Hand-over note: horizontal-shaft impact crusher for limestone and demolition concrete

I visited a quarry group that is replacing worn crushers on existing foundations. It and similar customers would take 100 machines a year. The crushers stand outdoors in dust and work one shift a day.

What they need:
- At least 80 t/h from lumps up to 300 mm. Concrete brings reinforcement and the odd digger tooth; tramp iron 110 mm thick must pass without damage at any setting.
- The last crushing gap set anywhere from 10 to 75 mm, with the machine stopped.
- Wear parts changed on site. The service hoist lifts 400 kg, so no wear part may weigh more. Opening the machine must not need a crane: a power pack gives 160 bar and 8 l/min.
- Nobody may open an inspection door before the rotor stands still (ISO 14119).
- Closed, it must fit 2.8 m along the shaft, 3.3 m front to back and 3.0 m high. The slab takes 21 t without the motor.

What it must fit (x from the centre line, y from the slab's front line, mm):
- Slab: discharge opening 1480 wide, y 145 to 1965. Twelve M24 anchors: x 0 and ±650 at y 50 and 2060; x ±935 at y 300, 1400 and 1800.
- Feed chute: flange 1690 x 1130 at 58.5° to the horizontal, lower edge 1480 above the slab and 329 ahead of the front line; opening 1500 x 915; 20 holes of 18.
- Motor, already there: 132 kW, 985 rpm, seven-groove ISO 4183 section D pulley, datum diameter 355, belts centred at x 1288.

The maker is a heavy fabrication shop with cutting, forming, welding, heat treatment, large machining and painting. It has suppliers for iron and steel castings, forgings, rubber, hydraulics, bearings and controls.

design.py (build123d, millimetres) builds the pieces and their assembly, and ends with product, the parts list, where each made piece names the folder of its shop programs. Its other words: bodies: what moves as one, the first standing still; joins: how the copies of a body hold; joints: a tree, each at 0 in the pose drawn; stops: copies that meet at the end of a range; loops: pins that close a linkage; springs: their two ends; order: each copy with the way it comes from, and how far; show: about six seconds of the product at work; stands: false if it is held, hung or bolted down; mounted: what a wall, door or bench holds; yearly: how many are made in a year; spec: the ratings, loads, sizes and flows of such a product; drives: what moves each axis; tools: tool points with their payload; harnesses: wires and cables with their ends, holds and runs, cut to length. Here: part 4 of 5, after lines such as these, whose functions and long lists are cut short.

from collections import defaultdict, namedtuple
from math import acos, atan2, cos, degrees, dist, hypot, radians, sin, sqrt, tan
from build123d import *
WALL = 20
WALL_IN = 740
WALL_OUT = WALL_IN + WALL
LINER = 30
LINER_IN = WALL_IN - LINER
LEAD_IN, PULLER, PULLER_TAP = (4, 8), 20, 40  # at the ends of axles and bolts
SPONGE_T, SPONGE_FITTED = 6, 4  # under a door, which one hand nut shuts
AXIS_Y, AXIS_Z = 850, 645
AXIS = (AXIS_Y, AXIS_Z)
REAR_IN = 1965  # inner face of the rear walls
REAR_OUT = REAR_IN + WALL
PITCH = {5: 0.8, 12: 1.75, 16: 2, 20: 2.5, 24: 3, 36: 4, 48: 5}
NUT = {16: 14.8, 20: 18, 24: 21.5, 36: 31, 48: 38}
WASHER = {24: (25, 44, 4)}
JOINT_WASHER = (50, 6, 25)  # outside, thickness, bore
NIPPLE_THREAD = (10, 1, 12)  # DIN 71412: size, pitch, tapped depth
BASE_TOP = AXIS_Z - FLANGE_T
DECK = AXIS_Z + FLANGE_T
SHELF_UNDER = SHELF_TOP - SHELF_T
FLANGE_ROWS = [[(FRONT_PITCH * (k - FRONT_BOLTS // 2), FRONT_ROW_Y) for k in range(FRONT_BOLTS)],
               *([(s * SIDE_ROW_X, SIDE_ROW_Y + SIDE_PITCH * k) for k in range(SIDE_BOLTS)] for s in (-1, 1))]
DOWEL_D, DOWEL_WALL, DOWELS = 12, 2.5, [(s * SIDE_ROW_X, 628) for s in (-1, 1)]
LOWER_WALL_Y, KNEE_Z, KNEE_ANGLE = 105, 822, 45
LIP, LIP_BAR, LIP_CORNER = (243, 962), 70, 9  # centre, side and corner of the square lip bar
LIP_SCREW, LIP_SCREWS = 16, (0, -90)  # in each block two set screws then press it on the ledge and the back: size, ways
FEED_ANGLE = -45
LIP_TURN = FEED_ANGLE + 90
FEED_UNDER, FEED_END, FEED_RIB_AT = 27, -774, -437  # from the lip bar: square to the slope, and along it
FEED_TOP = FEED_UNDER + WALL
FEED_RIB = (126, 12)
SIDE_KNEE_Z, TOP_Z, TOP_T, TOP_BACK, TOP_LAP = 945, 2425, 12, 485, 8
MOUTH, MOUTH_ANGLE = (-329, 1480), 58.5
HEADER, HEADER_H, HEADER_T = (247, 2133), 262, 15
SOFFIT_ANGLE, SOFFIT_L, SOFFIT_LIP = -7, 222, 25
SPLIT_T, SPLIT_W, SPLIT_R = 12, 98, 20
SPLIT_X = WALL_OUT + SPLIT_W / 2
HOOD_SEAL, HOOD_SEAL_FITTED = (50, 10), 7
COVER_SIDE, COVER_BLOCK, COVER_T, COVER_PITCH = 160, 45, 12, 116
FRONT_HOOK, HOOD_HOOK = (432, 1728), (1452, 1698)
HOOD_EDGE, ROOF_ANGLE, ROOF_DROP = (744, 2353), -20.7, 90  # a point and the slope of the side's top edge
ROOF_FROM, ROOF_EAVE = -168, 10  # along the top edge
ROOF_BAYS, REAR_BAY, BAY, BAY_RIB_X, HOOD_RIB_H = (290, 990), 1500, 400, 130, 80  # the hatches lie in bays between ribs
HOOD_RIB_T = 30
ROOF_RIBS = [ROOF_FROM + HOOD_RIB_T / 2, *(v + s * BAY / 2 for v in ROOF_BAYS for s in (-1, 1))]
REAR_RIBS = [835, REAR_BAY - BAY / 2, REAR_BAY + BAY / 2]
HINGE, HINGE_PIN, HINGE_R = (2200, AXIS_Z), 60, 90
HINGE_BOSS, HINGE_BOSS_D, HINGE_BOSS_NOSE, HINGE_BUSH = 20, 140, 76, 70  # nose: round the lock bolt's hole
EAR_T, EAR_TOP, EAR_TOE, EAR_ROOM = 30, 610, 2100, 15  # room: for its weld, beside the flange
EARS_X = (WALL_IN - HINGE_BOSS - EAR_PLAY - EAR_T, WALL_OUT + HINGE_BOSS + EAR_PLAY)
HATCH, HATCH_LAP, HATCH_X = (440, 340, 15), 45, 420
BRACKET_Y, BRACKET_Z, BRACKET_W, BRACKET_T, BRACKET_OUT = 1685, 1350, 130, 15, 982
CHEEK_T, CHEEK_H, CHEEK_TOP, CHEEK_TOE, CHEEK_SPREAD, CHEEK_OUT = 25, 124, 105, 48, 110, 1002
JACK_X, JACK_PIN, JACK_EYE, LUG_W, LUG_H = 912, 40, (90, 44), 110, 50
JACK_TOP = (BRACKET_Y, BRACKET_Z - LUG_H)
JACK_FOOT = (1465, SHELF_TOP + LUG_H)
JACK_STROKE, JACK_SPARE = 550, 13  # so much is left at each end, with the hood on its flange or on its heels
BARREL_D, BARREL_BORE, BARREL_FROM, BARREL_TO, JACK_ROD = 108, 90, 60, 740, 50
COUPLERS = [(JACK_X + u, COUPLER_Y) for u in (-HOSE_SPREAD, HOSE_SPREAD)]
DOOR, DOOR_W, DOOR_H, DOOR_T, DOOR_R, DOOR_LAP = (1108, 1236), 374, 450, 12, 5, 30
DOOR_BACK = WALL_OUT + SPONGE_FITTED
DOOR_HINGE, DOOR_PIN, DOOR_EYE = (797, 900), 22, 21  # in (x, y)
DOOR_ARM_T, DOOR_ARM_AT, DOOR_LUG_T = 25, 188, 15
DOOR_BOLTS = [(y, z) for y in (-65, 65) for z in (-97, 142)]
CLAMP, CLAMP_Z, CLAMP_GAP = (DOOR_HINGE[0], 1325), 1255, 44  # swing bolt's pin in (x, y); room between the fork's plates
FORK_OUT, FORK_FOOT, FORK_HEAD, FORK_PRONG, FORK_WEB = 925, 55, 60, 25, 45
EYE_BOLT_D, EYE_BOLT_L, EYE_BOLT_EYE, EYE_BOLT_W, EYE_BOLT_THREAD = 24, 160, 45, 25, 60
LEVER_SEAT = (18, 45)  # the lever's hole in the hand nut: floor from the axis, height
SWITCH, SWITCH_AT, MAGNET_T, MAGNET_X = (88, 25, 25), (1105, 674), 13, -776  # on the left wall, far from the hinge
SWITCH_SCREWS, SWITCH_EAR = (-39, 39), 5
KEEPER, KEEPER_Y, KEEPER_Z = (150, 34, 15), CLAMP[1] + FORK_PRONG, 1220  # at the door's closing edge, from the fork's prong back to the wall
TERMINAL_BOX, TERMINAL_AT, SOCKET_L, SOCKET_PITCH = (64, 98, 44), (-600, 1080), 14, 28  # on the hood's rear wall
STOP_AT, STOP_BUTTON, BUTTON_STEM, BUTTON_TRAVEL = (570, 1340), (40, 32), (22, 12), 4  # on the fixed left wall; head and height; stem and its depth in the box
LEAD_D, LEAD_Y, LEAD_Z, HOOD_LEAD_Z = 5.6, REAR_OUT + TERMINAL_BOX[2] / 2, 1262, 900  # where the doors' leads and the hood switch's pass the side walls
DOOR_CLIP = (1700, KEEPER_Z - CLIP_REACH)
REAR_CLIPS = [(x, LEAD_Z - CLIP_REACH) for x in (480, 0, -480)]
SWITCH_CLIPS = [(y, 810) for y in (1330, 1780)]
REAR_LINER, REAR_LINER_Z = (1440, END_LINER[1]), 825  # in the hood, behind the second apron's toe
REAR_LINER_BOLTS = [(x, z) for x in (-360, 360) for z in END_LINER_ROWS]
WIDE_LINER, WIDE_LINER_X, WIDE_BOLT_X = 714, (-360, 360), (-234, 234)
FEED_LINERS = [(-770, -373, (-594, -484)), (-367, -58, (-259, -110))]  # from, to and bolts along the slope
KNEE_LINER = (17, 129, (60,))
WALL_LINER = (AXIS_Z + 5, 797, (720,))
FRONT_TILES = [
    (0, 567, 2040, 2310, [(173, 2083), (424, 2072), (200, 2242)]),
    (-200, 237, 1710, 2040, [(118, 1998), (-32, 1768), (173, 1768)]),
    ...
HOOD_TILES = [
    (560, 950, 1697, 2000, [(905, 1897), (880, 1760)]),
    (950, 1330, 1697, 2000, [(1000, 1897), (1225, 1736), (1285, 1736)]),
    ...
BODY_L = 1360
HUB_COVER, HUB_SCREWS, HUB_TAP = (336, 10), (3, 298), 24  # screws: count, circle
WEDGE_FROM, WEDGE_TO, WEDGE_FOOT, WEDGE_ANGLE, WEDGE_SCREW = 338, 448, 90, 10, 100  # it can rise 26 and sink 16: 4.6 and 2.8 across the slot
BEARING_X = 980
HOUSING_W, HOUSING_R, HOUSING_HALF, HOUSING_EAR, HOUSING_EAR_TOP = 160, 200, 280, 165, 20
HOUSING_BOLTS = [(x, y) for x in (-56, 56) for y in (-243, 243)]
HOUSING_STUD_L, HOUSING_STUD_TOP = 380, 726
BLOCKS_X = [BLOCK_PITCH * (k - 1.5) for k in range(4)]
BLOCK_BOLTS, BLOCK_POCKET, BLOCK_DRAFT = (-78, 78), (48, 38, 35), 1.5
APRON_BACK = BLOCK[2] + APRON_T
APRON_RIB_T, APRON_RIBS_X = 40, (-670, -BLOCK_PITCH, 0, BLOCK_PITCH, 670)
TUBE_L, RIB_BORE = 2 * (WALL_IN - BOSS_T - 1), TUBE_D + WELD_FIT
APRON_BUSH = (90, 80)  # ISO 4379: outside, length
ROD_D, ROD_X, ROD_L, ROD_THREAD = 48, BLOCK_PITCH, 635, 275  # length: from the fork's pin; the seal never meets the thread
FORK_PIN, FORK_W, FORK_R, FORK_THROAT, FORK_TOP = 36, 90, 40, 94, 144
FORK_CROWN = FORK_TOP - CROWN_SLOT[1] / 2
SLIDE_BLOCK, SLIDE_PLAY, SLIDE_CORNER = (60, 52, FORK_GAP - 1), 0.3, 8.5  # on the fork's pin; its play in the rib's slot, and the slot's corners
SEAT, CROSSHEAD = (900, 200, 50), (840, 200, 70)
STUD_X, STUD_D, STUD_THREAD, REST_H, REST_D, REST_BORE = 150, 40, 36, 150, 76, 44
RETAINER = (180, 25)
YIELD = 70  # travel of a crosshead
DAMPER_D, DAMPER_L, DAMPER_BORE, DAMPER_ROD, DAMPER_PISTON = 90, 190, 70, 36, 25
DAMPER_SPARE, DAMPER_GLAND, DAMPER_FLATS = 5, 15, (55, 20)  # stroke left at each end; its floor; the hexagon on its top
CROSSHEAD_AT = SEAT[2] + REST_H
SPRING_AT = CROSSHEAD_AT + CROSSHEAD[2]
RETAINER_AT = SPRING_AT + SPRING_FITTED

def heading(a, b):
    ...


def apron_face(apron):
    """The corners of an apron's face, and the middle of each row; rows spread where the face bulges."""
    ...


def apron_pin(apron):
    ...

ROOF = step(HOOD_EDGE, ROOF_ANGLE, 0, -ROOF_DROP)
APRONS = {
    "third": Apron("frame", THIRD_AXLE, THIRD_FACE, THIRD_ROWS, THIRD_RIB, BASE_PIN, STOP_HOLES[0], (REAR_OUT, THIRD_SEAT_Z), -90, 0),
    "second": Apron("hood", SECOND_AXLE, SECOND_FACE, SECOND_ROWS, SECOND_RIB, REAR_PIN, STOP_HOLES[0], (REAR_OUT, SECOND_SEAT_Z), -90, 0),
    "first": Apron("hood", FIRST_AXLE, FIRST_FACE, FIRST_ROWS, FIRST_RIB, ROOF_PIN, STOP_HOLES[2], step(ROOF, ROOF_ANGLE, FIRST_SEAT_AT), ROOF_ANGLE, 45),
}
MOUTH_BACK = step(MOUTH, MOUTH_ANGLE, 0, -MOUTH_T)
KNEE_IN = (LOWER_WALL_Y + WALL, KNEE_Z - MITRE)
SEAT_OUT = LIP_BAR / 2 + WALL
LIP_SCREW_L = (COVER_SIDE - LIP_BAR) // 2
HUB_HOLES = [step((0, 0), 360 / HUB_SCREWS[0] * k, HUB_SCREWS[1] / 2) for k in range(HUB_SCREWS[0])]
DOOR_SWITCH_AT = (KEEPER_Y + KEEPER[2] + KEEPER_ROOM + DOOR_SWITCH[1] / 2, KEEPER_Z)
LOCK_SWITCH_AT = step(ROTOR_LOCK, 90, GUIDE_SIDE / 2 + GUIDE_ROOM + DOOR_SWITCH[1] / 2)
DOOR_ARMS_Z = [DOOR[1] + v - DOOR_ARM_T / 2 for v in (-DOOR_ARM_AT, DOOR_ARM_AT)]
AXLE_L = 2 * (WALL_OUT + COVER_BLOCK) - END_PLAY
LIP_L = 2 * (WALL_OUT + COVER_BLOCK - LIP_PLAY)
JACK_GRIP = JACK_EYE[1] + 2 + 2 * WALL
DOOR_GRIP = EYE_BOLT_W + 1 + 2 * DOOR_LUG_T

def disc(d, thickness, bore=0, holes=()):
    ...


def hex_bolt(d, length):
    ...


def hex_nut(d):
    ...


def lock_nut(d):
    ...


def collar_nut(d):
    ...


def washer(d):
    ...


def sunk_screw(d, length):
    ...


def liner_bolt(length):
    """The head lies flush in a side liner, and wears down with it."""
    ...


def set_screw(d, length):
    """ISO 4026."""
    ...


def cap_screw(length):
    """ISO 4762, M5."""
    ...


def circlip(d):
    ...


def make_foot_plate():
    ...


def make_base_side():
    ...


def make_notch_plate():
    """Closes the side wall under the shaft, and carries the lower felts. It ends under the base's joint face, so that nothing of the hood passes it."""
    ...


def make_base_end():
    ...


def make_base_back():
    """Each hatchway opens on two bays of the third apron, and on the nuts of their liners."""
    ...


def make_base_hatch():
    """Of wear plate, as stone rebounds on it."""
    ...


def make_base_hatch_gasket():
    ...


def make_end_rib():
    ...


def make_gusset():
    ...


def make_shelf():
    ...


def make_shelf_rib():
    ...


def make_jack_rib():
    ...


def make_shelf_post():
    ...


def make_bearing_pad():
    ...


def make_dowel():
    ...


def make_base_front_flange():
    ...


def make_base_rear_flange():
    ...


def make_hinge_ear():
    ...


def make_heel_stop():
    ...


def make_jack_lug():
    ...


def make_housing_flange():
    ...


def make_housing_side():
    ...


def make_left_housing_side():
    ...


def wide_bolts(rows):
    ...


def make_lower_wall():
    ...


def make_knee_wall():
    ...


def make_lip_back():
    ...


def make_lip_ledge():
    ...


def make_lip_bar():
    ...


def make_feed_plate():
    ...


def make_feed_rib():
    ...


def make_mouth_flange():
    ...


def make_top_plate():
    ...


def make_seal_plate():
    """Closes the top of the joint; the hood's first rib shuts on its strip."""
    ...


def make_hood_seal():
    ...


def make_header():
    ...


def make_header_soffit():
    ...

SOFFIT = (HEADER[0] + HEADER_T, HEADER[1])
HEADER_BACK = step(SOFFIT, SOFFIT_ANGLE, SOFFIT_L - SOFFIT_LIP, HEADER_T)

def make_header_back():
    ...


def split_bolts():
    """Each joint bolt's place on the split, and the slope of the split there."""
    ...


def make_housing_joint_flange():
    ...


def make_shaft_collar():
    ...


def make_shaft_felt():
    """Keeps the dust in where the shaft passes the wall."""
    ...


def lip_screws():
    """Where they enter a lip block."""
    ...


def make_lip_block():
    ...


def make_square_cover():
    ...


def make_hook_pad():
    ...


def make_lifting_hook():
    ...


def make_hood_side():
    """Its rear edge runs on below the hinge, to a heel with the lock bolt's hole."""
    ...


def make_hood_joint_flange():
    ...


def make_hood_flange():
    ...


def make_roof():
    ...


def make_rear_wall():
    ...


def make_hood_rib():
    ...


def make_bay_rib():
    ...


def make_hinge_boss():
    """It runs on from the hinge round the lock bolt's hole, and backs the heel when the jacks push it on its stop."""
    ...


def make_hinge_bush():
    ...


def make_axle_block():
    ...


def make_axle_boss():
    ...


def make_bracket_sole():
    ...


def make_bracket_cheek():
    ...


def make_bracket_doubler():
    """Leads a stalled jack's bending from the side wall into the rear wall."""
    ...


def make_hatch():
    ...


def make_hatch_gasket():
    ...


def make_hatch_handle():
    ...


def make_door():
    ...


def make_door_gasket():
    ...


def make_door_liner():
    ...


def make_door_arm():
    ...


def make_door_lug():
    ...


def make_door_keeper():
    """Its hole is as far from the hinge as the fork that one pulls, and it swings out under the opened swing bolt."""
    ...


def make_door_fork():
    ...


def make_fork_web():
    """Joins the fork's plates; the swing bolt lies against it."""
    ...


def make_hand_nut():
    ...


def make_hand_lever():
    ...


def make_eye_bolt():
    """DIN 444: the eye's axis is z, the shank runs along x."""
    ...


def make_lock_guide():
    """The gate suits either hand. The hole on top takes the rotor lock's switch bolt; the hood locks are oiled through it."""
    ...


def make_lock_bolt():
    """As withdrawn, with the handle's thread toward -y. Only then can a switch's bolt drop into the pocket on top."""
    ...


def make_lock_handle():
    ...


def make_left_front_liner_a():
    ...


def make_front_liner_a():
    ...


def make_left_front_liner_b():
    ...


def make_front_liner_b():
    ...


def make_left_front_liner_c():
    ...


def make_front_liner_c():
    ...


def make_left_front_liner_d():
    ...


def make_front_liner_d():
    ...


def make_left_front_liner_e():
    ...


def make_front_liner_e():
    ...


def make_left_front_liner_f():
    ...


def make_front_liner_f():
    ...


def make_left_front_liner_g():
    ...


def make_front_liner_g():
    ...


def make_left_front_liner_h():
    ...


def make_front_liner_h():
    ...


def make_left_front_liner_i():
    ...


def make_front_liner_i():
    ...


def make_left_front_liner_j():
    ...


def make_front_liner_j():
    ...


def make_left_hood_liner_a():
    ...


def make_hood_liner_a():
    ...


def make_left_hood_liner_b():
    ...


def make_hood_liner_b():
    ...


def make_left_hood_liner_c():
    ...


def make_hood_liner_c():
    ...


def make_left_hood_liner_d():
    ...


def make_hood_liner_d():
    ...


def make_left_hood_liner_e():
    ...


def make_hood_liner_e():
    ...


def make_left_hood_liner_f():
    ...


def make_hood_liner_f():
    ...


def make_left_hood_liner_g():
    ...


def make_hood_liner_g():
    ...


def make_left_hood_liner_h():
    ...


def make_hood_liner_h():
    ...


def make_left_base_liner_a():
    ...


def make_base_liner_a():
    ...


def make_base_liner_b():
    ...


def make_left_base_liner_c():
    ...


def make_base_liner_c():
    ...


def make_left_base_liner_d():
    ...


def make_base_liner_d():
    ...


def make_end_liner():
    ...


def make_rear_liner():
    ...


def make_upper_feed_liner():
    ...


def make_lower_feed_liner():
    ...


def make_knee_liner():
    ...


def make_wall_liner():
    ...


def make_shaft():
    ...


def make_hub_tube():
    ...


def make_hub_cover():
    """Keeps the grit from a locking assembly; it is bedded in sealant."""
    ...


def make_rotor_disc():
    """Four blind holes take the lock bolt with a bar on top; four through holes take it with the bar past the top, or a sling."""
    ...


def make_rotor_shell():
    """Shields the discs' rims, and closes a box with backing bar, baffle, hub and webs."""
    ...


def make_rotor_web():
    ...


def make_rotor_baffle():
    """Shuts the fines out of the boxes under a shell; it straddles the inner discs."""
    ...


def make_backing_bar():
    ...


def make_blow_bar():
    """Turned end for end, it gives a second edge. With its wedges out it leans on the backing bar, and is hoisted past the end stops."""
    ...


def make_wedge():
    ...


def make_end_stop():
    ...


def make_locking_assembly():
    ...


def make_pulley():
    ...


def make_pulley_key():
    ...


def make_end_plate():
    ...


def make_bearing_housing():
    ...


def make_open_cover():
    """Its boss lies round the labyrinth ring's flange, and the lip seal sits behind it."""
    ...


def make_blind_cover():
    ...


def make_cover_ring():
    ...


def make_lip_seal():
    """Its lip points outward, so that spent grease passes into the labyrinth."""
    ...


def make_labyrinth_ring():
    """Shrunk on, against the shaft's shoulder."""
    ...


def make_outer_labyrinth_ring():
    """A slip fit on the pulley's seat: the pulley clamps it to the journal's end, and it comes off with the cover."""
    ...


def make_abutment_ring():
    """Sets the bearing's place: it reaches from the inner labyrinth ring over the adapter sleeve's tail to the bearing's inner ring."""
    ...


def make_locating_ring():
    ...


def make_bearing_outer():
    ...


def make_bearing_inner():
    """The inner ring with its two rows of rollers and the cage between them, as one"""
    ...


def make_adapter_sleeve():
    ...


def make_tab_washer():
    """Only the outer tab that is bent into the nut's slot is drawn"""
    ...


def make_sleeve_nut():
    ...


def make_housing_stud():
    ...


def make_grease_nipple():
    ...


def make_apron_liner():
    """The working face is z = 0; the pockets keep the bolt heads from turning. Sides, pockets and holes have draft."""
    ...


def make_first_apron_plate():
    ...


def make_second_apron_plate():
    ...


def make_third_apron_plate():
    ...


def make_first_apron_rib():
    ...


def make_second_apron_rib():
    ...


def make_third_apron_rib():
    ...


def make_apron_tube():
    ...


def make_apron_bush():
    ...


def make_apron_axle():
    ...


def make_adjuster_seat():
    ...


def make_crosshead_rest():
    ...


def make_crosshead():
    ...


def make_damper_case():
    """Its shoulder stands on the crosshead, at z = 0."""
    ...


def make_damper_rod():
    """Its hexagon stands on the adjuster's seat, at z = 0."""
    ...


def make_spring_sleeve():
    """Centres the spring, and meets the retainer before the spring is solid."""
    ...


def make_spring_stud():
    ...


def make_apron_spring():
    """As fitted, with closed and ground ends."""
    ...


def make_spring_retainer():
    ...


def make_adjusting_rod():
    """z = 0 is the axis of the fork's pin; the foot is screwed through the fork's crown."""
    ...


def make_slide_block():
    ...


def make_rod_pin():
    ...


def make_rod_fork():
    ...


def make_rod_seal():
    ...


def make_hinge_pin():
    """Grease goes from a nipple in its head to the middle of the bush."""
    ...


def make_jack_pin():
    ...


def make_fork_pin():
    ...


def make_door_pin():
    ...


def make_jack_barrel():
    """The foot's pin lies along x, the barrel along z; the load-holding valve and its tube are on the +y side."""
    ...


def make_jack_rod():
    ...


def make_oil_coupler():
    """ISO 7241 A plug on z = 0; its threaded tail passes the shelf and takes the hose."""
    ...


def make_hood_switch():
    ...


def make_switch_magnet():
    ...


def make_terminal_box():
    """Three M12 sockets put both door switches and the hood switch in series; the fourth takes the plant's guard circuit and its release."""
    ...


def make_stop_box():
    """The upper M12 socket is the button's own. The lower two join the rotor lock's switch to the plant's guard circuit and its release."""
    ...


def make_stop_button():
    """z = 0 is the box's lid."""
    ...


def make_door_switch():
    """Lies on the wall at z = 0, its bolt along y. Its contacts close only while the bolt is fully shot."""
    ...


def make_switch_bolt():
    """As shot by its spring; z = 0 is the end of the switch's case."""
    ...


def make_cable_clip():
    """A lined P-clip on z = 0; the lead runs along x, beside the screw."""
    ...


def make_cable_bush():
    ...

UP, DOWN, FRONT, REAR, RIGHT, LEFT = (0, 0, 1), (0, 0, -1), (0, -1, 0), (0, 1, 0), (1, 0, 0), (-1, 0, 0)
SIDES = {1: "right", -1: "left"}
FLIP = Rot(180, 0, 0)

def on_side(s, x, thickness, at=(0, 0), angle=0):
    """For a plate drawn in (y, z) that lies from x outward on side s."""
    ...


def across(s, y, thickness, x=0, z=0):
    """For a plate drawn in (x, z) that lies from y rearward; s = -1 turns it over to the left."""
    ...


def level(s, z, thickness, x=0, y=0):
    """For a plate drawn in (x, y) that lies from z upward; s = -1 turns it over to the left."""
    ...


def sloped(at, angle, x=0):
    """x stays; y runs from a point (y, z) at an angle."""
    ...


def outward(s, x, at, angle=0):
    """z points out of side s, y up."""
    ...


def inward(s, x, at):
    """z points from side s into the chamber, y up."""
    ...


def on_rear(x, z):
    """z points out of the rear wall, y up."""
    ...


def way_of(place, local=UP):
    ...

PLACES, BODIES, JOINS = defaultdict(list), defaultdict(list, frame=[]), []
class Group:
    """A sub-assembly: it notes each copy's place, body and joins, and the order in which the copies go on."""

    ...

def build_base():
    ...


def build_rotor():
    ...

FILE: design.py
def build_front_housing():
    front = Group("front housing")
    feed = sloped(LIP, FEED_ANGLE)
    flange = front.put("Housing flange", Pos(0, 0, AXIS_Z))
    walls = {s: front.put(piece, on_side(s, WALL_IN, WALL), weld=flange) for s, piece in zip(SIDES, ("Housing side", "Left housing side"))}
    sides = walls[1] + walls[-1]
    lower = front.put("Lower wall", across(1, LOWER_WALL_Y, WALL), FRONT, 300, weld=flange + sides)
    lower = front.put("Knee wall", sloped(KNEE_IN, KNEE_ANGLE), UP, 200, weld=lower + sides)
    ledge = front.put("Lip ledge", feed * Pos(0, 0, -SEAT_OUT), way_of(feed), weld=sides + lower)
    back = front.put("Lip back", feed * Pos(0, -LIP_BAR / 2, 0) * Rot(90, 0, 0), FRONT, 400, weld=sides + ledge)
    chute = front.put("Feed plate", feed * Pos(0, 0, FEED_UNDER), way_of(feed), weld=sides + back)
    front.put("Feed rib", feed * Pos(0, FEED_RIB_AT + FEED_RIB[1], FEED_UNDER) * Rot(90, 0, 0), way_of(feed, DOWN), 200, weld=sides + chute)
    header = front.put("Header", across(1, HEADER[0], HEADER_T, z=HEADER[1]), FRONT, 300, weld=sides)
    front.put("Header soffit", sloped(SOFFIT, SOFFIT_ANGLE), REAR, 350, weld=sides + header)
    rear = front.put("Header back", across(1, HEADER_BACK[0], HEADER_T), travel=350, weld=sides)
    lid = front.put("Top plate", Pos(0, 0, TOP_Z), weld=sides + rear)
    joint = sloped(ROOF, ROOF_ANGLE) * Pos(0, ROOF_FROM - HOOD_SEAL_FITTED, 0) * Rot(90, 0, 0)
    closer = front.put("Seal plate", joint, way_of(joint, DOWN), weld=sides + lid)
    mouth = sloped(MOUTH_BACK, MOUTH_ANGLE)
    front.put("Mouth flange", mouth, way_of(mouth), weld=sides + chute + lid)
    for s, wall in walls.items():
        out = (s, 0, 0)
        front.put("Housing joint flange", on_side(1, s * SPLIT_X, 0), out, weld=wall)
        front.put("Shaft collar", on_side(s, WALL_OUT, WALL, AXIS) * Pos(0, 0, WALL) * Rot(0, 180, 0), out, weld=wall)
        front.put("Lip block", on_side(s, WALL_OUT, COVER_BLOCK, LIP, LIP_TURN), out, weld=wall)
        front.hook(s, FRONT_HOOK, wall)
    front.lock_guide("rotor lock", walls[-1])
    upright, knee = sloped((KNEE_IN[0], 0), 90) * Rot(0, 180, 0), sloped(KNEE_IN, KNEE_ANGLE) * Rot(0, 180, 0)
    on_feed = feed * Pos(0, 0, FEED_TOP)
    for piece, face, row in (("Wall liner", upright, WALL_LINER), ("Knee liner", knee, KNEE_LINER),
                             ("Upper feed liner", on_feed, FEED_LINERS[0]), ("Lower feed liner", on_feed, FEED_LINERS[1])):
        front.put(piece, [face * Pos(x, 0, 0) for x in WIDE_LINER_X], way_of(face))
        front.bolt_liners([face * Pos(u, v) for u, v in wide_bolts(row[2])])
    front.line_sides("Front", FRONT_TILES)
    front.put("Lip bar", outward(1, 0, LIP, LIP_TURN), RIGHT, LIP_L + 20)
    for block in PLACES["Lip block"]:
        for screw in lip_screws():
            front.put("Lip screw", block * screw, way_of(block * screw), 50)
    front.square_covers(LIP, LIP_TURN)
    front.put("Hood seal", joint * Pos(0, 0, -HOOD_SEAL[1]), way_of(joint, DOWN), glue=closer)
    for s, wall in walls.items():
        front.felt(s, 90, wall)
    front.lock_bolt("rotor lock")
    front.guard_lock("Lock switch", "Lock switch bolt", outward(-1, WALL_OUT, LOCK_SWITCH_AT, 180), "rotor latch")
    return front


def build_apron(which):
    apron, frame = APRONS[which], Group(f"{which} apron", f"{which} apron")
    faces = [sloped(at, slope) for at, slope in zip(apron_face(apron)[1], apron.rows)]
    skin = frame.put(f"{which.title()} apron plate", on_side(1, 0, 0))
    ribs = frame.put(f"{which.title()} apron rib", [on_side(1, x - APRON_RIB_T / 2, 0) for x in APRON_RIBS_X], way_of(faces[len(faces) // 2]), weld=skin)
    tube = frame.put("Apron tube", outward(1, 0, apron.axle), RIGHT, TUBE_L + 20, weld=ribs)
    for s in SIDES:
        frame.put("Apron bush", outward(s, TUBE_L / 2 - APRON_BUSH[1], apron.axle), (s, 0, 0), press=tube)
    past_tube = 1 if (faces[0].inverse() * Pos(0, *apron.axle)).position.Y < 0 else -1
    for face in faces:
        bolts = [face * Pos(x + u, 0, 0) for x in BLOCKS_X for u in BLOCK_BOLTS]
        frame.put("Apron liner", [face * Pos(x, 0, 0) for x in BLOCKS_X], way_of(face, (0, 0.3, -1)))
        nut_way, travel = ((0, past_tube, 0.3), 150) if face is faces[0] else (UP, 50)  # the top row's nuts slide in beside the tube
        frame.put("Apron nut", [b * Pos(0, 0, APRON_BACK) for b in bolts], way_of(face, nut_way), travel)
        frame.put("Apron bolt", [b * Pos(0, 0, BLOCK_POCKET[2]) * FLIP for b in bolts], way_of(face, DOWN), 140)
    for s, side in SIDES.items():
        eye = sloped(apron_pin(apron), apron.slope, s * ROD_X)
        rod = Group(f"{which} {side} rod", f"{which} rods")
        rod.put("Rod fork", eye)
        stem = rod.put("Adjusting rod", eye, way_of(eye))
        rod.put("Rod pin", eye * Pos(0, 0, FORK_CROWN) * Rot(90, 0, 0), way_of(eye, REAR), press=stem)
        frame.put("Slide block", eye * on_side(1, -SLIDE_BLOCK[2] / 2, 0), (s, 0, 0), 45, f"{which} blocks")
        frame.take(rod, way_of(eye), 150)
        frame.pin("Fork pin", eye * Pos(s * FORK_W / 2, 0, 0) * Rot(0, 90 * s, 0), rod.body)
    return frame


def hang_apron(host, which, path=None):
    apron, body = APRONS[which], f"{which} crosshead"
    seat = sloped(apron.seat, apron.slope)
    out = way_of(seat)

    def pair(x, height):
        return [seat * Pos(s * x, 0, height) for s in SIDES]

    def on_rods(piece, height):
        for place, side in zip(pair(ROD_X, height), SIDES.values()):
            host.put(piece, place, out, ROD_THREAD, f"{which} {side} {piece.lower()}")

    host.take(build_apron(which), way_of(seat, DOWN), 1500, path)
    host.put("Apron axle", outward(1, 0, apron.axle), RIGHT, AXLE_L + 20)
    host.square_covers(apron.axle, apron.covers)
    host.put("Rod seal", pair(ROD_X, SEAT[2]), out, ROD_THREAD, glue=[f"Adjuster seat-{list(APRONS).index(which) + 1}"])
    on_rods("Jam nut", CROSSHEAD_AT - NUT[ROD_D])
    host.put("Spring stud", pair(STUD_X, 0), out)
    head = Group(body, body)
    head.put("Spring sleeve", pair(STUD_X, SPRING_AT), out, weld=head.put("Crosshead", seat * Pos(0, 0, CROSSHEAD_AT)))
    host.take(head, out, 500)
    host.put("Damper case", seat * Pos(0, 0, SPRING_AT), out, 300, body)
    host.put("Damper rod", seat * Pos(0, 0, SEAT[2]), out, 300)
    host.together(2)
    on_rods("Setting nut", SPRING_AT)
    for n, place in enumerate(pair(ROD_X, apron.stop - apron.depth), len(PLACES["Adjusting rod"]) - 1):
        host.put("Rod pin", place * Rot(90, 0, 0), way_of(seat, REAR), body=f"{which} rods", press=[f"Adjusting rod-{n}"])
    host.put("Apron spring", pair(STUD_X, SPRING_AT), out, 450)
    host.put("Spring retainer", pair(STUD_X, RETAINER_AT), out)
    host.put("Stud nut", pair(STUD_X, RETAINER_AT + RETAINER[1]), out)


def hang_door(hood, s, wall):
    side, out = SIDES[s], (s, 0, 0)
    door = Group(f"{side} door", f"{side} door")
    leaf = door.put("Door", on_side(s, DOOR_BACK, DOOR_T, DOOR))
    door.put("Door arm", [level(s, z, DOOR_ARM_T) for z in DOOR_ARMS_Z], out, weld=leaf)
    fork = door.put("Door fork", [level(s, CLAMP_Z + v, DOOR_LUG_T) for v in (-CLAMP_GAP / 2 - DOOR_LUG_T, CLAMP_GAP / 2)], out, weld=leaf)
    door.put("Fork web", across(s, CLAMP[1] - EYE_BOLT_D / 2 - DOOR_LUG_T, DOOR_LUG_T, z=CLAMP_Z), out, weld=fork)
    door.put("Door keeper", across(s, KEEPER_Y, KEEPER[2], z=KEEPER_Z), REAR, weld=fork[:1])
    door.put("Door gasket", on_side(s, DOOR_BACK - SPONGE_T, SPONGE_T), (-s, 0, 0), glue=leaf)
    door.put("Door liner", inward(s, DOOR_BACK, DOOR), (-s, 0, 0))
    door.bolt_liners([inward(s, DOOR_BACK, DOOR) * Pos(u, v) for u, v in DOOR_BOLTS], "Door liner bolt", DOOR_T)
    hood.take(door, out, 200)
    for z in DOOR_ARMS_Z:
        hood.pin("Door pin", Pos(s * DOOR_HINGE[0], DOOR_HINGE[1], z - DOOR_LUG_T + DOOR_GRIP))
    hood.put("Eye bolt", level(s, CLAMP_Z, 0, *CLAMP), REAR, 80, f"{side} swing bolt")
    hood.pin("Door pin", Pos(s * CLAMP[0], CLAMP[1], CLAMP_Z - EYE_BOLT_W / 2 - DOOR_LUG_T + DOOR_GRIP))
    nut = Group(f"{side} hand nut", f"{side} hand nut")
    seat = outward(s, FORK_OUT, (CLAMP[1], CLAMP_Z), 90 - 105 * s)
    lever = seat * Pos(LEVER_SEAT[0], 0, LEVER_SEAT[1]) * Rot(0, 90, 0)
    nut.put("Hand lever", lever, way_of(lever), weld=nut.put("Hand nut", seat))
    hood.take(nut, out)
    hood.guard_lock("Door switch", "Switch bolt", outward(s, WALL_OUT, DOOR_SWITCH_AT, 90 * s), f"{side} door lock")
    hood.put("Cable bush", outward(s, WALL_OUT, (LEAD_Y, LEAD_Z)), out, 40, press=wall)
    hood.clips([outward(s, WALL_OUT, DOOR_CLIP)])


def build_hood():
    hood = Group("hood", "hood")
    top = sloped(ROOF, ROOF_ANGLE)
    flange = hood.put("Hood flange", Pos(0, 0, AXIS_Z))
    walls = {s: hood.put("Hood side", on_side(s, WALL_IN, WALL), weld=flange) for s in SIDES}
    sides = walls[1] + walls[-1]
    rear = hood.put("Rear wall", across(1, REAR_IN, WALL), REAR, 400, weld=flange + sides)
    roof = hood.put("Roof", top * Pos(0, 0, -WALL), way_of(top), 200, weld=sides + rear)
    hood.put("Hood rib", [top * Pos(0, v + HOOD_RIB_T / 2, 0) * Rot(90, 0, 0) for v in ROOF_RIBS], way_of(top), weld=sides + roof)
    hood.put("Hood rib", [Pos(0, REAR_OUT, z - HOOD_RIB_T / 2) for z in REAR_RIBS], REAR, 350, weld=sides + rear)
    bays = [(top * Pos(0, v, 0), roof) for v in ROOF_BAYS] + [(on_rear(0, REAR_BAY), rear)]
    for bay, host in bays:
        hood.put("Bay rib", [bay * on_side(s, BAY_RIB_X, WALL) for s in SIDES], way_of(bay), weld=host)
    hood.apron_seats(APRONS["second"], rear, walls)
    hood.apron_seats(APRONS["first"], roof, walls)
    for s, wall in walls.items():
        out, inside = (s, 0, 0), (-s, 0, 0)
        joint = hood.put("Hood joint flange", on_side(1, s * SPLIT_X, 0), out, weld=wall)
        for at, angle in split_bolts():
            nut = sloped(at, angle, s * SPLIT_X) * Pos(0, 0, -SPLIT_T) * FLIP
            hood.put("Joint nut", nut, way_of(nut), 30, weld=joint)
        hood.put("Shaft collar", on_side(s, WALL_OUT, WALL, AXIS), out, weld=wall)
        hood.put("Hinge boss", on_side(s, WALL_OUT, HINGE_BOSS), out, weld=wall)
        hood.put("Hinge boss", on_side(s, WALL_IN - HINGE_BOSS, HINGE_BOSS), inside, weld=wall)
        hood.hook(s, HOOD_HOOK, wall)
        sole = hood.put("Bracket sole", level(s, BRACKET_Z, BRACKET_T, y=BRACKET_Y), out, weld=wall)
        cheeks = [across(s, BRACKET_Y + v, CHEEK_T, z=BRACKET_Z + BRACKET_T) for v in (-CHEEK_SPREAD / 2, CHEEK_SPREAD / 2 - CHEEK_T)]
        hood.put("Bracket cheek", cheeks, out, 300, weld=wall + sole)
        hood.put("Bracket doubler", on_side(s, LINER_IN, LINER), inside, weld=wall + rear)
        hood.jack_lugs(s, JACK_TOP, 180, DOWN, sole)
        for at, z in [*((DOOR_HINGE, z) for z in DOOR_ARMS_Z), (CLAMP, CLAMP_Z - EYE_BOLT_W / 2)]:
            hood.put("Door lug", [level(s, z + v, DOOR_LUG_T, *at) for v in (-DOOR_LUG_T, EYE_BOLT_W + 1)], out, weld=wall)
    hood.line_end("Rear liner", [across(1, REAR_IN - LINER, LINER, z=REAR_LINER_Z)], REAR_LINER_BOLTS, DOWN)
    hood.line_sides("Hood", HOOD_TILES)
    for s, wall in walls.items():
        hood.put("Hinge bush", outward(s, WALL_IN - HINGE_BOSS, HINGE), (s, 0, 0), press=wall)
    hang_apron(hood, "second")
    hang_apron(hood, "first")
    for s, wall in walls.items():
        hood.felt(s, 0, wall)
        hang_door(hood, s, wall)
        for bay, _ in bays:
            hood.hatch(bay * Pos(s * HATCH_X, 0, 0))
    hood.clips([on_rear(*at) for at in REAR_CLIPS])
    hood.clips([outward(-1, WALL_OUT, at) for at in SWITCH_CLIPS])
    hood.put("Cable bush", outward(-1, WALL_OUT, (LEAD_Y, HOOD_LEAD_Z)), LEFT, 40, press=walls[-1])
    return hood


JOINT_BOLTS = {f"{side} joint bolt {k}": sloped(at, angle, s * SPLIT_X) * Pos(0, 0, SPLIT_T)
               for s, side in SIDES.items() for k, (at, angle) in enumerate(split_bolts(), 1)}
SWITCH_PLACE, MAGNET_PLACE = outward(-1, WALL_OUT, SWITCH_AT), Pos(MAGNET_X, SWITCH_AT[0], AXIS_Z) * Rot(0, 0, 90)
BOX_PLACE, STOP_PLACE = on_rear(*TERMINAL_AT), outward(-1, WALL_OUT, STOP_AT)
JACKS = {side: sloped(JACK_FOOT, heading(JACK_FOOT, JACK_TOP) - 90, s * JACK_X) for s, side in SIDES.items()}


def build_crusher():
    crusher = Group("crusher")
    crusher.take(build_base())
    crusher.take(build_rotor(), UP, 800)
    for s in SIDES:
        feet = [Pos(s * BEARING_X + x, AXIS_Y + y, 0) for x, y in HOUSING_BOLTS]
        crusher.put("Housing stud", [f * Pos(0, 0, HOUSING_STUD_TOP) for f in feet], UP, HOUSING_STUD_L + 200)
        crusher.put("Shelf nut", [f * Pos(0, 0, SHELF_UNDER) * FLIP for f in feet], path=[[0, 0, -120], [s * 300, 0, 0]], apart=False)
        crusher.put("Washer M24", [f * Pos(0, 0, AXIS_Z + HOUSING_EAR_TOP) for f in feet])
        for k in range(2):
            crusher.put("Housing nut", [f * Pos(0, 0, AXIS_Z + HOUSING_EAR_TOP + WASHER[24][2] + k * NUT[24]) for f in feet])
    crusher.take(build_front_housing(), (0, -0.3, 1), 900)
    for x, y in DOWELS:
        crusher.put("Dowel", Pos(x, y, AXIS_Z), path=[[0, 0, 35], [x / 12, 0, 0]], press=["Base front flange-1", "Housing flange-1"])
    for row, away in zip(FLANGE_ROWS, ([0, -200, 0], [-70, 0, 0], [70, 0, 0])):
        crusher.put("Flange bolt", [Pos(x, y, BASE_TOP) * FLIP for x, y in row], path=[[0, 0, -58], away])
        crusher.put("Flange nut", [Pos(x, y, DECK) for x, y in row], path=[[0, 0, 26], away], apart=False)
    crusher.take(build_hood(), (0, 0.6, 0.8), 1200)
    for s, side in SIDES.items():
        head = outward(s, EARS_X[1] + EAR_T, HINGE)
        crusher.pin("Hinge pin", head)
        crusher.put("Grease nipple", head * Pos(0, 0, HINGE_PIN / 5), (s, 0, 0), 30)
        crusher.lock_bolt(f"{side} hood lock")
        crusher.put("Jack barrel", JACKS[side], REAR, 130, f"{side} barrel")
        crusher.put("Jack rod", JACKS[side], REAR, 130, f"{side} rod")
        crusher.together(2)
        crusher.put("Oil coupler", [Pos(s * x, y, SHELF_UNDER) * FLIP for x, y in COUPLERS], path=[[0, 0, -100], [s * 300, 0, 0]], apart=False)
    for at, body in ((JACK_FOOT, "frame"), (JACK_TOP, "hood")):
        for s in SIDES:
            crusher.pin("Jack pin", outward(s, JACK_X + JACK_GRIP / 2, at), body)
    for body, seat in JOINT_BOLTS.items():
        path = [[60 * v for v in way_of(seat)], [seat.position.X / 8, 0, 0], [seat.position.X / 2, 0, 400]]
        crusher.put("Joint washer", seat, body=body, path=path)
        crusher.put("Joint bolt", seat * Pos(0, 0, JOINT_WASHER[1]), body=body, path=path)
    for piece, place, way, body in (("Switch magnet", MAGNET_PLACE, LEFT, "frame"), ("Hood switch", SWITCH_PLACE, LEFT, "hood"),
                                    ("Terminal box", BOX_PLACE, REAR, "hood"), ("Stop box", STOP_PLACE, LEFT, "frame")):
        crusher.put(piece, place, way, 90, body)
        if place is STOP_PLACE:
            crusher.put("Stop button", place * Pos(0, 0, TERMINAL_BOX[2]), body="stop button")
            crusher.together(2)
        crusher.put("Switch screw", [place * Pos(x, 0, SWITCH_EAR) for x in SWITCH_SCREWS], way_of(place), 60, body)
    return crusher


ORDER = build_crusher().steps


def copies(piece, shape):
    return [place * shape for place in PLACES[piece]]


if __name__ == "__main__":
    assembly = Compound(children=[
        *copies("Foot plate", make_foot_plate()),  # Foot plate
        *copies("Base side", make_base_side()),  # Base side
        *copies("Base end", make_base_end()),  # Base end
        *copies("Base back", make_base_back()),  # Base back
        *copies("End rib", make_end_rib()),  # End rib
        *copies("Adjuster seat", make_adjuster_seat()),  # Adjuster seat
        *copies("Crosshead rest", make_crosshead_rest()),  # Crosshead rest
        *copies("Axle block", make_axle_block()),  # Axle block
        *copies("Axle boss", make_axle_boss()),  # Axle boss
        *copies("Gusset", make_gusset()),  # Gusset
        *copies("Shelf rib", make_shelf_rib()),  # Shelf rib
        *copies("Jack rib", make_jack_rib()),  # Jack rib
        *copies("Shelf", make_shelf()),  # Shelf
        *copies("Shelf post", make_shelf_post()),  # Shelf post
        *copies("Bearing pad", make_bearing_pad()),  # Bearing pad
        *copies("Jack lug", make_jack_lug()),  # Jack lug
        *copies("Heel stop", make_heel_stop()),  # Heel stop
        *copies("Hinge ear", make_hinge_ear()),  # Hinge ear
        *copies("Lock guide", make_lock_guide()),  # Lock guide
        *copies("Base front flange", make_base_front_flange()),  # Base front flange
        *copies("Base rear flange", make_base_rear_flange()),  # Base rear flange
        *copies("End liner", make_end_liner()),  # End liner
        *copies("Liner bolt", liner_bolt(80)),  # Liner bolt
        *copies("Liner nut", collar_nut(20)),  # Liner nut
        *copies("Rear liner", make_rear_liner()),  # Rear liner
        *copies("Base liner A", make_base_liner_a()),  # Base liner A
        *copies("Left base liner A", make_left_base_liner_a()),  # Left base liner A
        *copies("Bare liner bolt", liner_bolt(70)),  # Bare liner bolt
        *copies("Base liner B", make_base_liner_b()),  # Base liner B
        *copies("Base liner C", make_base_liner_c()),  # Base liner C
        *copies("Left base liner C", make_left_base_liner_c()),  # Left base liner C
        *copies("Base liner D", make_base_liner_d()),  # Base liner D
        *copies("Left base liner D", make_left_base_liner_d()),  # Left base liner D
        *copies("Notch plate", make_notch_plate()),  # Notch plate
        *copies("Shaft felt", make_shaft_felt()),  # Shaft felt
        *copies("Bare liner nut", collar_nut(20)),  # Bare liner nut
        *copies("Third apron plate", make_third_apron_plate()),  # Third apron plate
        *copies("Third apron rib", make_third_apron_rib()),  # Third apron rib
        *copies("Apron tube", make_apron_tube()),  # Apron tube
        *copies("Apron bush", make_apron_bush()),  # Apron bush
        *copies("Apron liner", make_apron_liner()),  # Apron liner
        *copies("Apron nut", lock_nut(24)),  # Apron nut
        *copies("Apron bolt", hex_bolt(24, 100)),  # Apron bolt
        *copies("Rod fork", make_rod_fork()),  # Rod fork
        *copies("Adjusting rod", make_adjusting_rod()),  # Adjusting rod
        *copies("Rod pin", make_rod_pin()),  # Rod pin
        *copies("Slide block", make_slide_block()),  # Slide block
        *copies("Fork pin", make_fork_pin()),  # Fork pin
        *copies("Circlip 36", circlip(36)),  # Circlip 36
        *copies("Apron axle", make_apron_axle()),  # Apron axle
        *copies("Square cover", make_square_cover()),  # Square cover
        *copies("Cover bolt", hex_bolt(16, 35)),  # Cover bolt
        *copies("Rod seal", make_rod_seal()),  # Rod seal
        *copies("Jam nut", hex_nut(ROD_D)),  # Jam nut
        *copies("Spring stud", make_spring_stud()),  # Spring stud
        *copies("Crosshead", make_crosshead()),  # Crosshead
        *copies("Spring sleeve", make_spring_sleeve()),  # Spring sleeve
        *copies("Damper case", make_damper_case()),  # Damper case
        *copies("Damper rod", make_damper_rod()),  # Damper rod
        *copies("Setting nut", hex_nut(ROD_D)),  # Setting nut
        *copies("Apron spring", make_apron_spring()),  # Apron spring
        *copies("Spring retainer", make_spring_retainer()),  # Spring retainer
        *copies("Stud nut", lock_nut(36)),  # Stud nut
        *copies("Base hatch", make_base_hatch()),  # Base hatch
        *copies("Base hatch gasket", make_base_hatch_gasket()),  # Base hatch gasket
        *copies("Hub tube", make_hub_tube()),  # Hub tube
        *copies("Rotor disc", make_rotor_disc()),  # Rotor disc
        *copies("Rotor web", make_rotor_web()),  # Rotor web
        *copies("Rotor baffle", make_rotor_baffle()),  # Rotor baffle
        *copies("Backing bar", make_backing_bar()),  # Backing bar
        *copies("Rotor shell", make_rotor_shell()),  # Rotor shell
        *copies("Shaft", make_shaft()),  # Shaft
        *copies("Locking assembly", make_locking_assembly()),  # Locking assembly
        *copies("Hub cover", make_hub_cover()),  # Hub cover
        *copies("Hub screw", sunk_screw(12, 30)),  # Hub screw
        *copies("Blow bar", make_blow_bar()),  # Blow bar
        *copies("Wedge", make_wedge()),  # Wedge
        *copies("Wedge nut", hex_nut(24)),  # Wedge nut
        *copies("Wedge screw", set_screw(24, WEDGE_SCREW)),  # Wedge screw
        *copies("End stop", make_end_stop()),  # End stop
        *copies("Stop screw", sunk_screw(16, 45)),  # Stop screw
        *copies("Labyrinth ring", make_labyrinth_ring()),  # Labyrinth ring
        *copies("Open cover", make_open_cover()),  # Open cover
        *copies("Lip seal", make_lip_seal()),  # Lip seal
        *copies("Cover ring", make_cover_ring()),  # Cover ring
        *copies("Bearing housing", make_bearing_housing()),  # Bearing housing
        *copies("Bearing cover bolt", hex_bolt(12, 35)),  # Bearing cover bolt
        *copies("Locating ring", make_locating_ring()),  # Locating ring
        *copies("Abutment ring", make_abutment_ring()),  # Abutment ring
        *copies("Adapter sleeve", make_adapter_sleeve()),  # Adapter sleeve
        *copies("Bearing inner", make_bearing_inner()),  # Bearing inner
        *copies("Bearing outer", make_bearing_outer()),  # Bearing outer
        *copies("Tab washer", make_tab_washer()),  # Tab washer
        *copies("Sleeve nut", make_sleeve_nut()),  # Sleeve nut
        *copies("Outer labyrinth ring", make_outer_labyrinth_ring()),  # Outer labyrinth ring
        *copies("Grease nipple", make_grease_nipple()),  # Grease nipple
        *copies("Blind cover", make_blind_cover()),  # Blind cover
        *copies("Pulley key", make_pulley_key()),  # Pulley key
        *copies("Pulley", make_pulley()),  # Pulley
        *copies("End plate", make_end_plate()),  # End plate
        *copies("End bolt", hex_bolt(20, 50)),  # End bolt
        *copies("Housing stud", make_housing_stud()),  # Housing stud
        *copies("Shelf nut", lock_nut(24)),  # Shelf nut
        *copies("Washer M24", washer(24)),  # Washer M24
        *copies("Housing nut", hex_nut(24)),  # Housing nut
        *copies("Housing flange", make_housing_flange()),  # Housing flange
        *copies("Housing side", make_housing_side()),  # Housing side
        *copies("Left housing side", make_left_housing_side()),  # Left housing side
        *copies("Lower wall", make_lower_wall()),  # Lower wall
        *copies("Knee wall", make_knee_wall()),  # Knee wall
        *copies("Lip ledge", make_lip_ledge()),  # Lip ledge
        *copies("Lip back", make_lip_back()),  # Lip back
        *copies("Feed plate", make_feed_plate()),  # Feed plate
        *copies("Feed rib", make_feed_rib()),  # Feed rib
        *copies("Header", make_header()),  # Header
        *copies("Header soffit", make_header_soffit()),  # Header soffit
        *copies("Header back", make_header_back()),  # Header back
        *copies("Top plate", make_top_plate()),  # Top plate
        *copies("Seal plate", make_seal_plate()),  # Seal plate
        *copies("Mouth flange", make_mouth_flange()),  # Mouth flange
        *copies("Housing joint flange", make_housing_joint_flange()),  # Housing joint flange
        *copies("Shaft collar", make_shaft_collar()),  # Shaft collar
        *copies("Lip block", make_lip_block()),  # Lip block
        *copies("Hook pad", make_hook_pad()),  # Hook pad
        *copies("Lifting hook", make_lifting_hook()),  # Lifting hook
        *copies("Wall liner", make_wall_liner()),  # Wall liner
        *copies("Knee liner", make_knee_liner()),  # Knee liner
        *copies("Upper feed liner", make_upper_feed_liner()),  # Upper feed liner
        *copies("Lower feed liner", make_lower_feed_liner()),  # Lower feed liner
        *copies("Front liner A", make_front_liner_a()),  # Front liner A
        *copies("Left front liner A", make_left_front_liner_a()),  # Left front liner A
        *copies("Front liner B", make_front_liner_b()),  # Front liner B
        *copies("Left front liner B", make_left_front_liner_b()),  # Left front liner B
        *copies("Front liner C", make_front_liner_c()),  # Front liner C
        *copies("Left front liner C", make_left_front_liner_c()),  # Left front liner C
        *copies("Front liner D", make_front_liner_d()),  # Front liner D
        *copies("Left front liner D", make_left_front_liner_d()),  # Left front liner D
        *copies("Front liner E", make_front_liner_e()),  # Front liner E
        *copies("Left front liner E", make_left_front_liner_e()),  # Left front liner E
        *copies("Front liner F", make_front_liner_f()),  # Front liner F
        *copies("Left front liner F", make_left_front_liner_f()),  # Left front liner F
        *copies("Front liner G", make_front_liner_g()),  # Front liner G
        *copies("Left front liner G", make_left_front_liner_g()),  # Left front liner G
        *copies("Front liner H", make_front_liner_h()),  # Front liner H
        *copies("Left front liner H", make_left_front_liner_h()),  # Left front liner H

        *copies("Front liner I", make_front_liner_i()),  # Front liner I
        *copies("Left front liner I", make_left_front_liner_i()),  # Left front liner I
        *copies("Front liner J", make_front_liner_j()),  # Front liner J
        *copies("Left front liner J", make_left_front_liner_j()),  # Left front liner J
        *copies("Lip bar", make_lip_bar()),  # Lip bar
        *copies("Lip screw", set_screw(LIP_SCREW, LIP_SCREW_L)),  # Lip screw
        *copies("Hood seal", make_hood_seal()),  # Hood seal
        *copies("Lock bolt", make_lock_bolt()),  # Lock bolt
        *copies("Lock handle", make_lock_handle()),  # Lock handle
        *copies("Lock switch", make_door_switch()),  # Lock switch
        *copies("Lock switch bolt", make_switch_bolt()),  # Lock switch bolt
        *copies("Dowel", make_dowel()),  # Dowel
        *copies("Flange bolt", hex_bolt(16, 55)),  # Flange bolt
        *copies("Flange nut", collar_nut(16)),  # Flange nut
        *copies("Hood flange", make_hood_flange()),  # Hood flange
        *copies("Hood side", make_hood_side()),  # Hood side
        *copies("Rear wall", make_rear_wall()),  # Rear wall
        *copies("Roof", make_roof()),  # Roof
        *copies("Hood rib", make_hood_rib()),  # Hood rib
        *copies("Bay rib", make_bay_rib()),  # Bay rib
        *copies("Hood joint flange", make_hood_joint_flange()),  # Hood joint flange
        *copies("Joint nut", hex_nut(24)),  # Joint nut
        *copies("Hinge boss", make_hinge_boss()),  # Hinge boss
        *copies("Bracket sole", make_bracket_sole()),  # Bracket sole
        *copies("Bracket cheek", make_bracket_cheek()),  # Bracket cheek
        *copies("Bracket doubler", make_bracket_doubler()),  # Bracket doubler
        *copies("Door lug", make_door_lug()),  # Door lug
        *copies("Hood liner A", make_hood_liner_a()),  # Hood liner A
        *copies("Left hood liner A", make_left_hood_liner_a()),  # Left hood liner A
        *copies("Hood liner B", make_hood_liner_b()),  # Hood liner B
        *copies("Left hood liner B", make_left_hood_liner_b()),  # Left hood liner B
        *copies("Hood liner C", make_hood_liner_c()),  # Hood liner C
        *copies("Left hood liner C", make_left_hood_liner_c()),  # Left hood liner C
        *copies("Hood liner D", make_hood_liner_d()),  # Hood liner D
        *copies("Left hood liner D", make_left_hood_liner_d()),  # Left hood liner D
        *copies("Hood liner E", make_hood_liner_e()),  # Hood liner E
        *copies("Left hood liner E", make_left_hood_liner_e()),  # Left hood liner E
        *copies("Hood liner F", make_hood_liner_f()),  # Hood liner F
        *copies("Left hood liner F", make_left_hood_liner_f()),  # Left hood liner F
        *copies("Hood liner G", make_hood_liner_g()),  # Hood liner G
        *copies("Left hood liner G", make_left_hood_liner_g()),  # Left hood liner G
        *copies("Hood liner H", make_hood_liner_h()),  # Hood liner H
        *copies("Left hood liner H", make_left_hood_liner_h()),  # Left hood liner H
        *copies("Hinge bush", make_hinge_bush()),  # Hinge bush
        *copies("Second apron plate", make_second_apron_plate()),  # Second apron plate
        *copies("Second apron rib", make_second_apron_rib()),  # Second apron rib
        *copies("First apron plate", make_first_apron_plate()),  # First apron plate
        *copies("First apron rib", make_first_apron_rib()),  # First apron rib
        *copies("Door", make_door()),  # Door
        *copies("Door arm", make_door_arm()),  # Door arm
        *copies("Door fork", make_door_fork()),  # Door fork
        *copies("Fork web", make_fork_web()),  # Fork web
        *copies("Door keeper", make_door_keeper()),  # Door keeper
        *copies("Door gasket", make_door_gasket()),  # Door gasket
        *copies("Door liner", make_door_liner()),  # Door liner
        *copies("Door liner bolt", liner_bolt(70)),  # Door liner bolt
        *copies("Door pin", make_door_pin()),  # Door pin
        *copies("Circlip 22", circlip(22)),  # Circlip 22
        *copies("Eye bolt", make_eye_bolt()),  # Eye bolt
        *copies("Hand nut", make_hand_nut()),  # Hand nut
        *copies("Hand lever", make_hand_lever()),  # Hand lever
        *copies("Door switch", make_door_switch()),  # Door switch
        *copies("Switch bolt", make_switch_bolt()),  # Switch bolt
        *copies("Door switch screw", cap_screw(45)),  # Door switch screw
        *copies("Cable bush", make_cable_bush()),  # Cable bush
        *copies("Cable clip", make_cable_clip()),  # Cable clip
        *copies("Switch screw", cap_screw(16)),  # Switch screw
        *copies("Hatch", make_hatch()),  # Hatch
        *copies("Hatch handle", make_hatch_handle()),  # Hatch handle
        *copies("Hatch gasket", make_hatch_gasket()),  # Hatch gasket
        *copies("Hinge pin", make_hinge_pin()),  # Hinge pin
        *copies("Circlip 60", circlip(60)),  # Circlip 60
        *copies("Jack barrel", make_jack_barrel()),  # Jack barrel
        *copies("Jack rod", make_jack_rod()),  # Jack rod
        *copies("Oil coupler", make_oil_coupler()),  # Oil coupler
        *copies("Jack pin", make_jack_pin()),  # Jack pin
        *copies("Circlip 40", circlip(40)),  # Circlip 40
        *copies("Joint washer", disc(*JOINT_WASHER)),  # Joint washer
        *copies("Joint bolt", hex_bolt(24, 55)),  # Joint bolt
        *copies("Switch magnet", make_switch_magnet()),  # Switch magnet
        *copies("Hood switch", make_hood_switch()),  # Hood switch
        *copies("Terminal box", make_terminal_box()),  # Terminal box
        *copies("Stop box", make_stop_box()),  # Stop box
        *copies("Stop button", make_stop_button()),  # Stop button
    ])


# ---------------------------------------------------------------- product
YELLOW, GREY, BLACK = "#e3dc8f paint", "#3c4854 paint", "#101318 paint"


def made(material, finish, *names, **more):
    return {name: {"folder": name.lower().replace(" ", "_"), "material": material, "finish": finish, **more} for name in names}


def thread(d, start, end, male=False, pitch=None):
    return {"male": male, "d": d, "pitch": pitch or PITCH[d], "from": list(start), "to": list(end)}


def tapped(d, places, z0, z1):
    return [thread(d, (u, v, z0), (u, v, z1)) for u, v in places]


def puller_threads(length):
    return [thread(PULLER, (0, 0, s * length / 2), (0, 0, s * (length / 2 - PULLER_TAP))) for s in SIDES]


def nipple_thread(mouth, way):
    size, pitch, deep = NIPPLE_THREAD
    return thread(size, mouth, [m + deep * w for m, w in zip(mouth, way)], pitch=pitch)


def hinge(name, on, moves, at, axis, **more):
    return {"name": name, "type": "hinge", "on": on, "moves": moves, "at": list(at), "axis": list(axis), **more}


S355, S235, WEAR, C45, CRMO = "structural steel S355", "mild steel S235", "wear steel 450 HB", "steel C45", "alloy steel 42CrMo4"
CYLINDER = f"hydraulic cylinder {BARREL_BORE}/{JACK_ROD} x {JACK_STROKE}, 160 bar, with double load-holding valve"
GUARD_LOCK, BOLT_LOCK = (f"guard-locking safety switch with solenoid bolt 24 V 6 W, locked by its spring, holds 5 kN, senses {what}, IP67, with lead"
                         for what in ("door and bolt", "its bolt"))
STOP_BOX = "junction box IP67 with latching emergency stop button, two break contacts, and three M12 sockets, 24 V"
DAMPER = f"one-way hydraulic damper {DAMPER_BORE}/{DAMPER_ROD} x {YIELD + 2 * DAMPER_SPARE}, free when drawn out, 100 kN at 0.4 m/s when pushed in"
ROLLER_BEARING = "spherical roller bearing 22236 K, 180 x 320 x 86"
PIECES = {
    **made(S355, YELLOW, "Foot plate", "Base side", "Base end", "End rib", "Gusset", "Shelf rib", "Jack rib", "Shelf post",
           "Bearing pad", "Base front flange", "Hinge ear", "Heel stop", "Jack lug", "Lock guide",
           "Housing flange", "Housing side", "Lip back", "Lip ledge", "Feed plate", "Feed rib", "Mouth flange", "Top plate", "Header", "Header back",
           "Lower wall", "Knee wall", "Seal plate", "Shaft collar", "Square cover", "Hook pad", "Lifting hook",
           "Hood flange", "Hood rib", "Bay rib", "Hinge boss", "Bracket sole", "Bracket cheek", "Hatch",
           "Door", "Door arm", "Door keeper", "Door lug", "Door fork", "Fork web", "Hand lever", "Crosshead rest", "Spring sleeve", "Spring retainer"),
    **made("cast iron", YELLOW, "Open cover", "Blind cover"),
    **made(S235, YELLOW, "Housing joint flange", "Hood joint flange", "Hatch handle"),
    **made(S355, GREY, "Header soffit", "Bracket doubler", "Axle boss", "Rotor disc", "Rotor web", "Rotor baffle", "Rotor shell", "Hub cover", "End stop",
           *[f"{which.title()} apron {piece}" for which in APRONS for piece in ("plate", "rib")], "Apron tube"),
    **made(S355, GREY, "Hub tube", threads=[t for s in SIDES for t in tapped(12, HUB_HOLES, s * BODY_L / 2, s * (BODY_L / 2 - HUB_TAP))]),
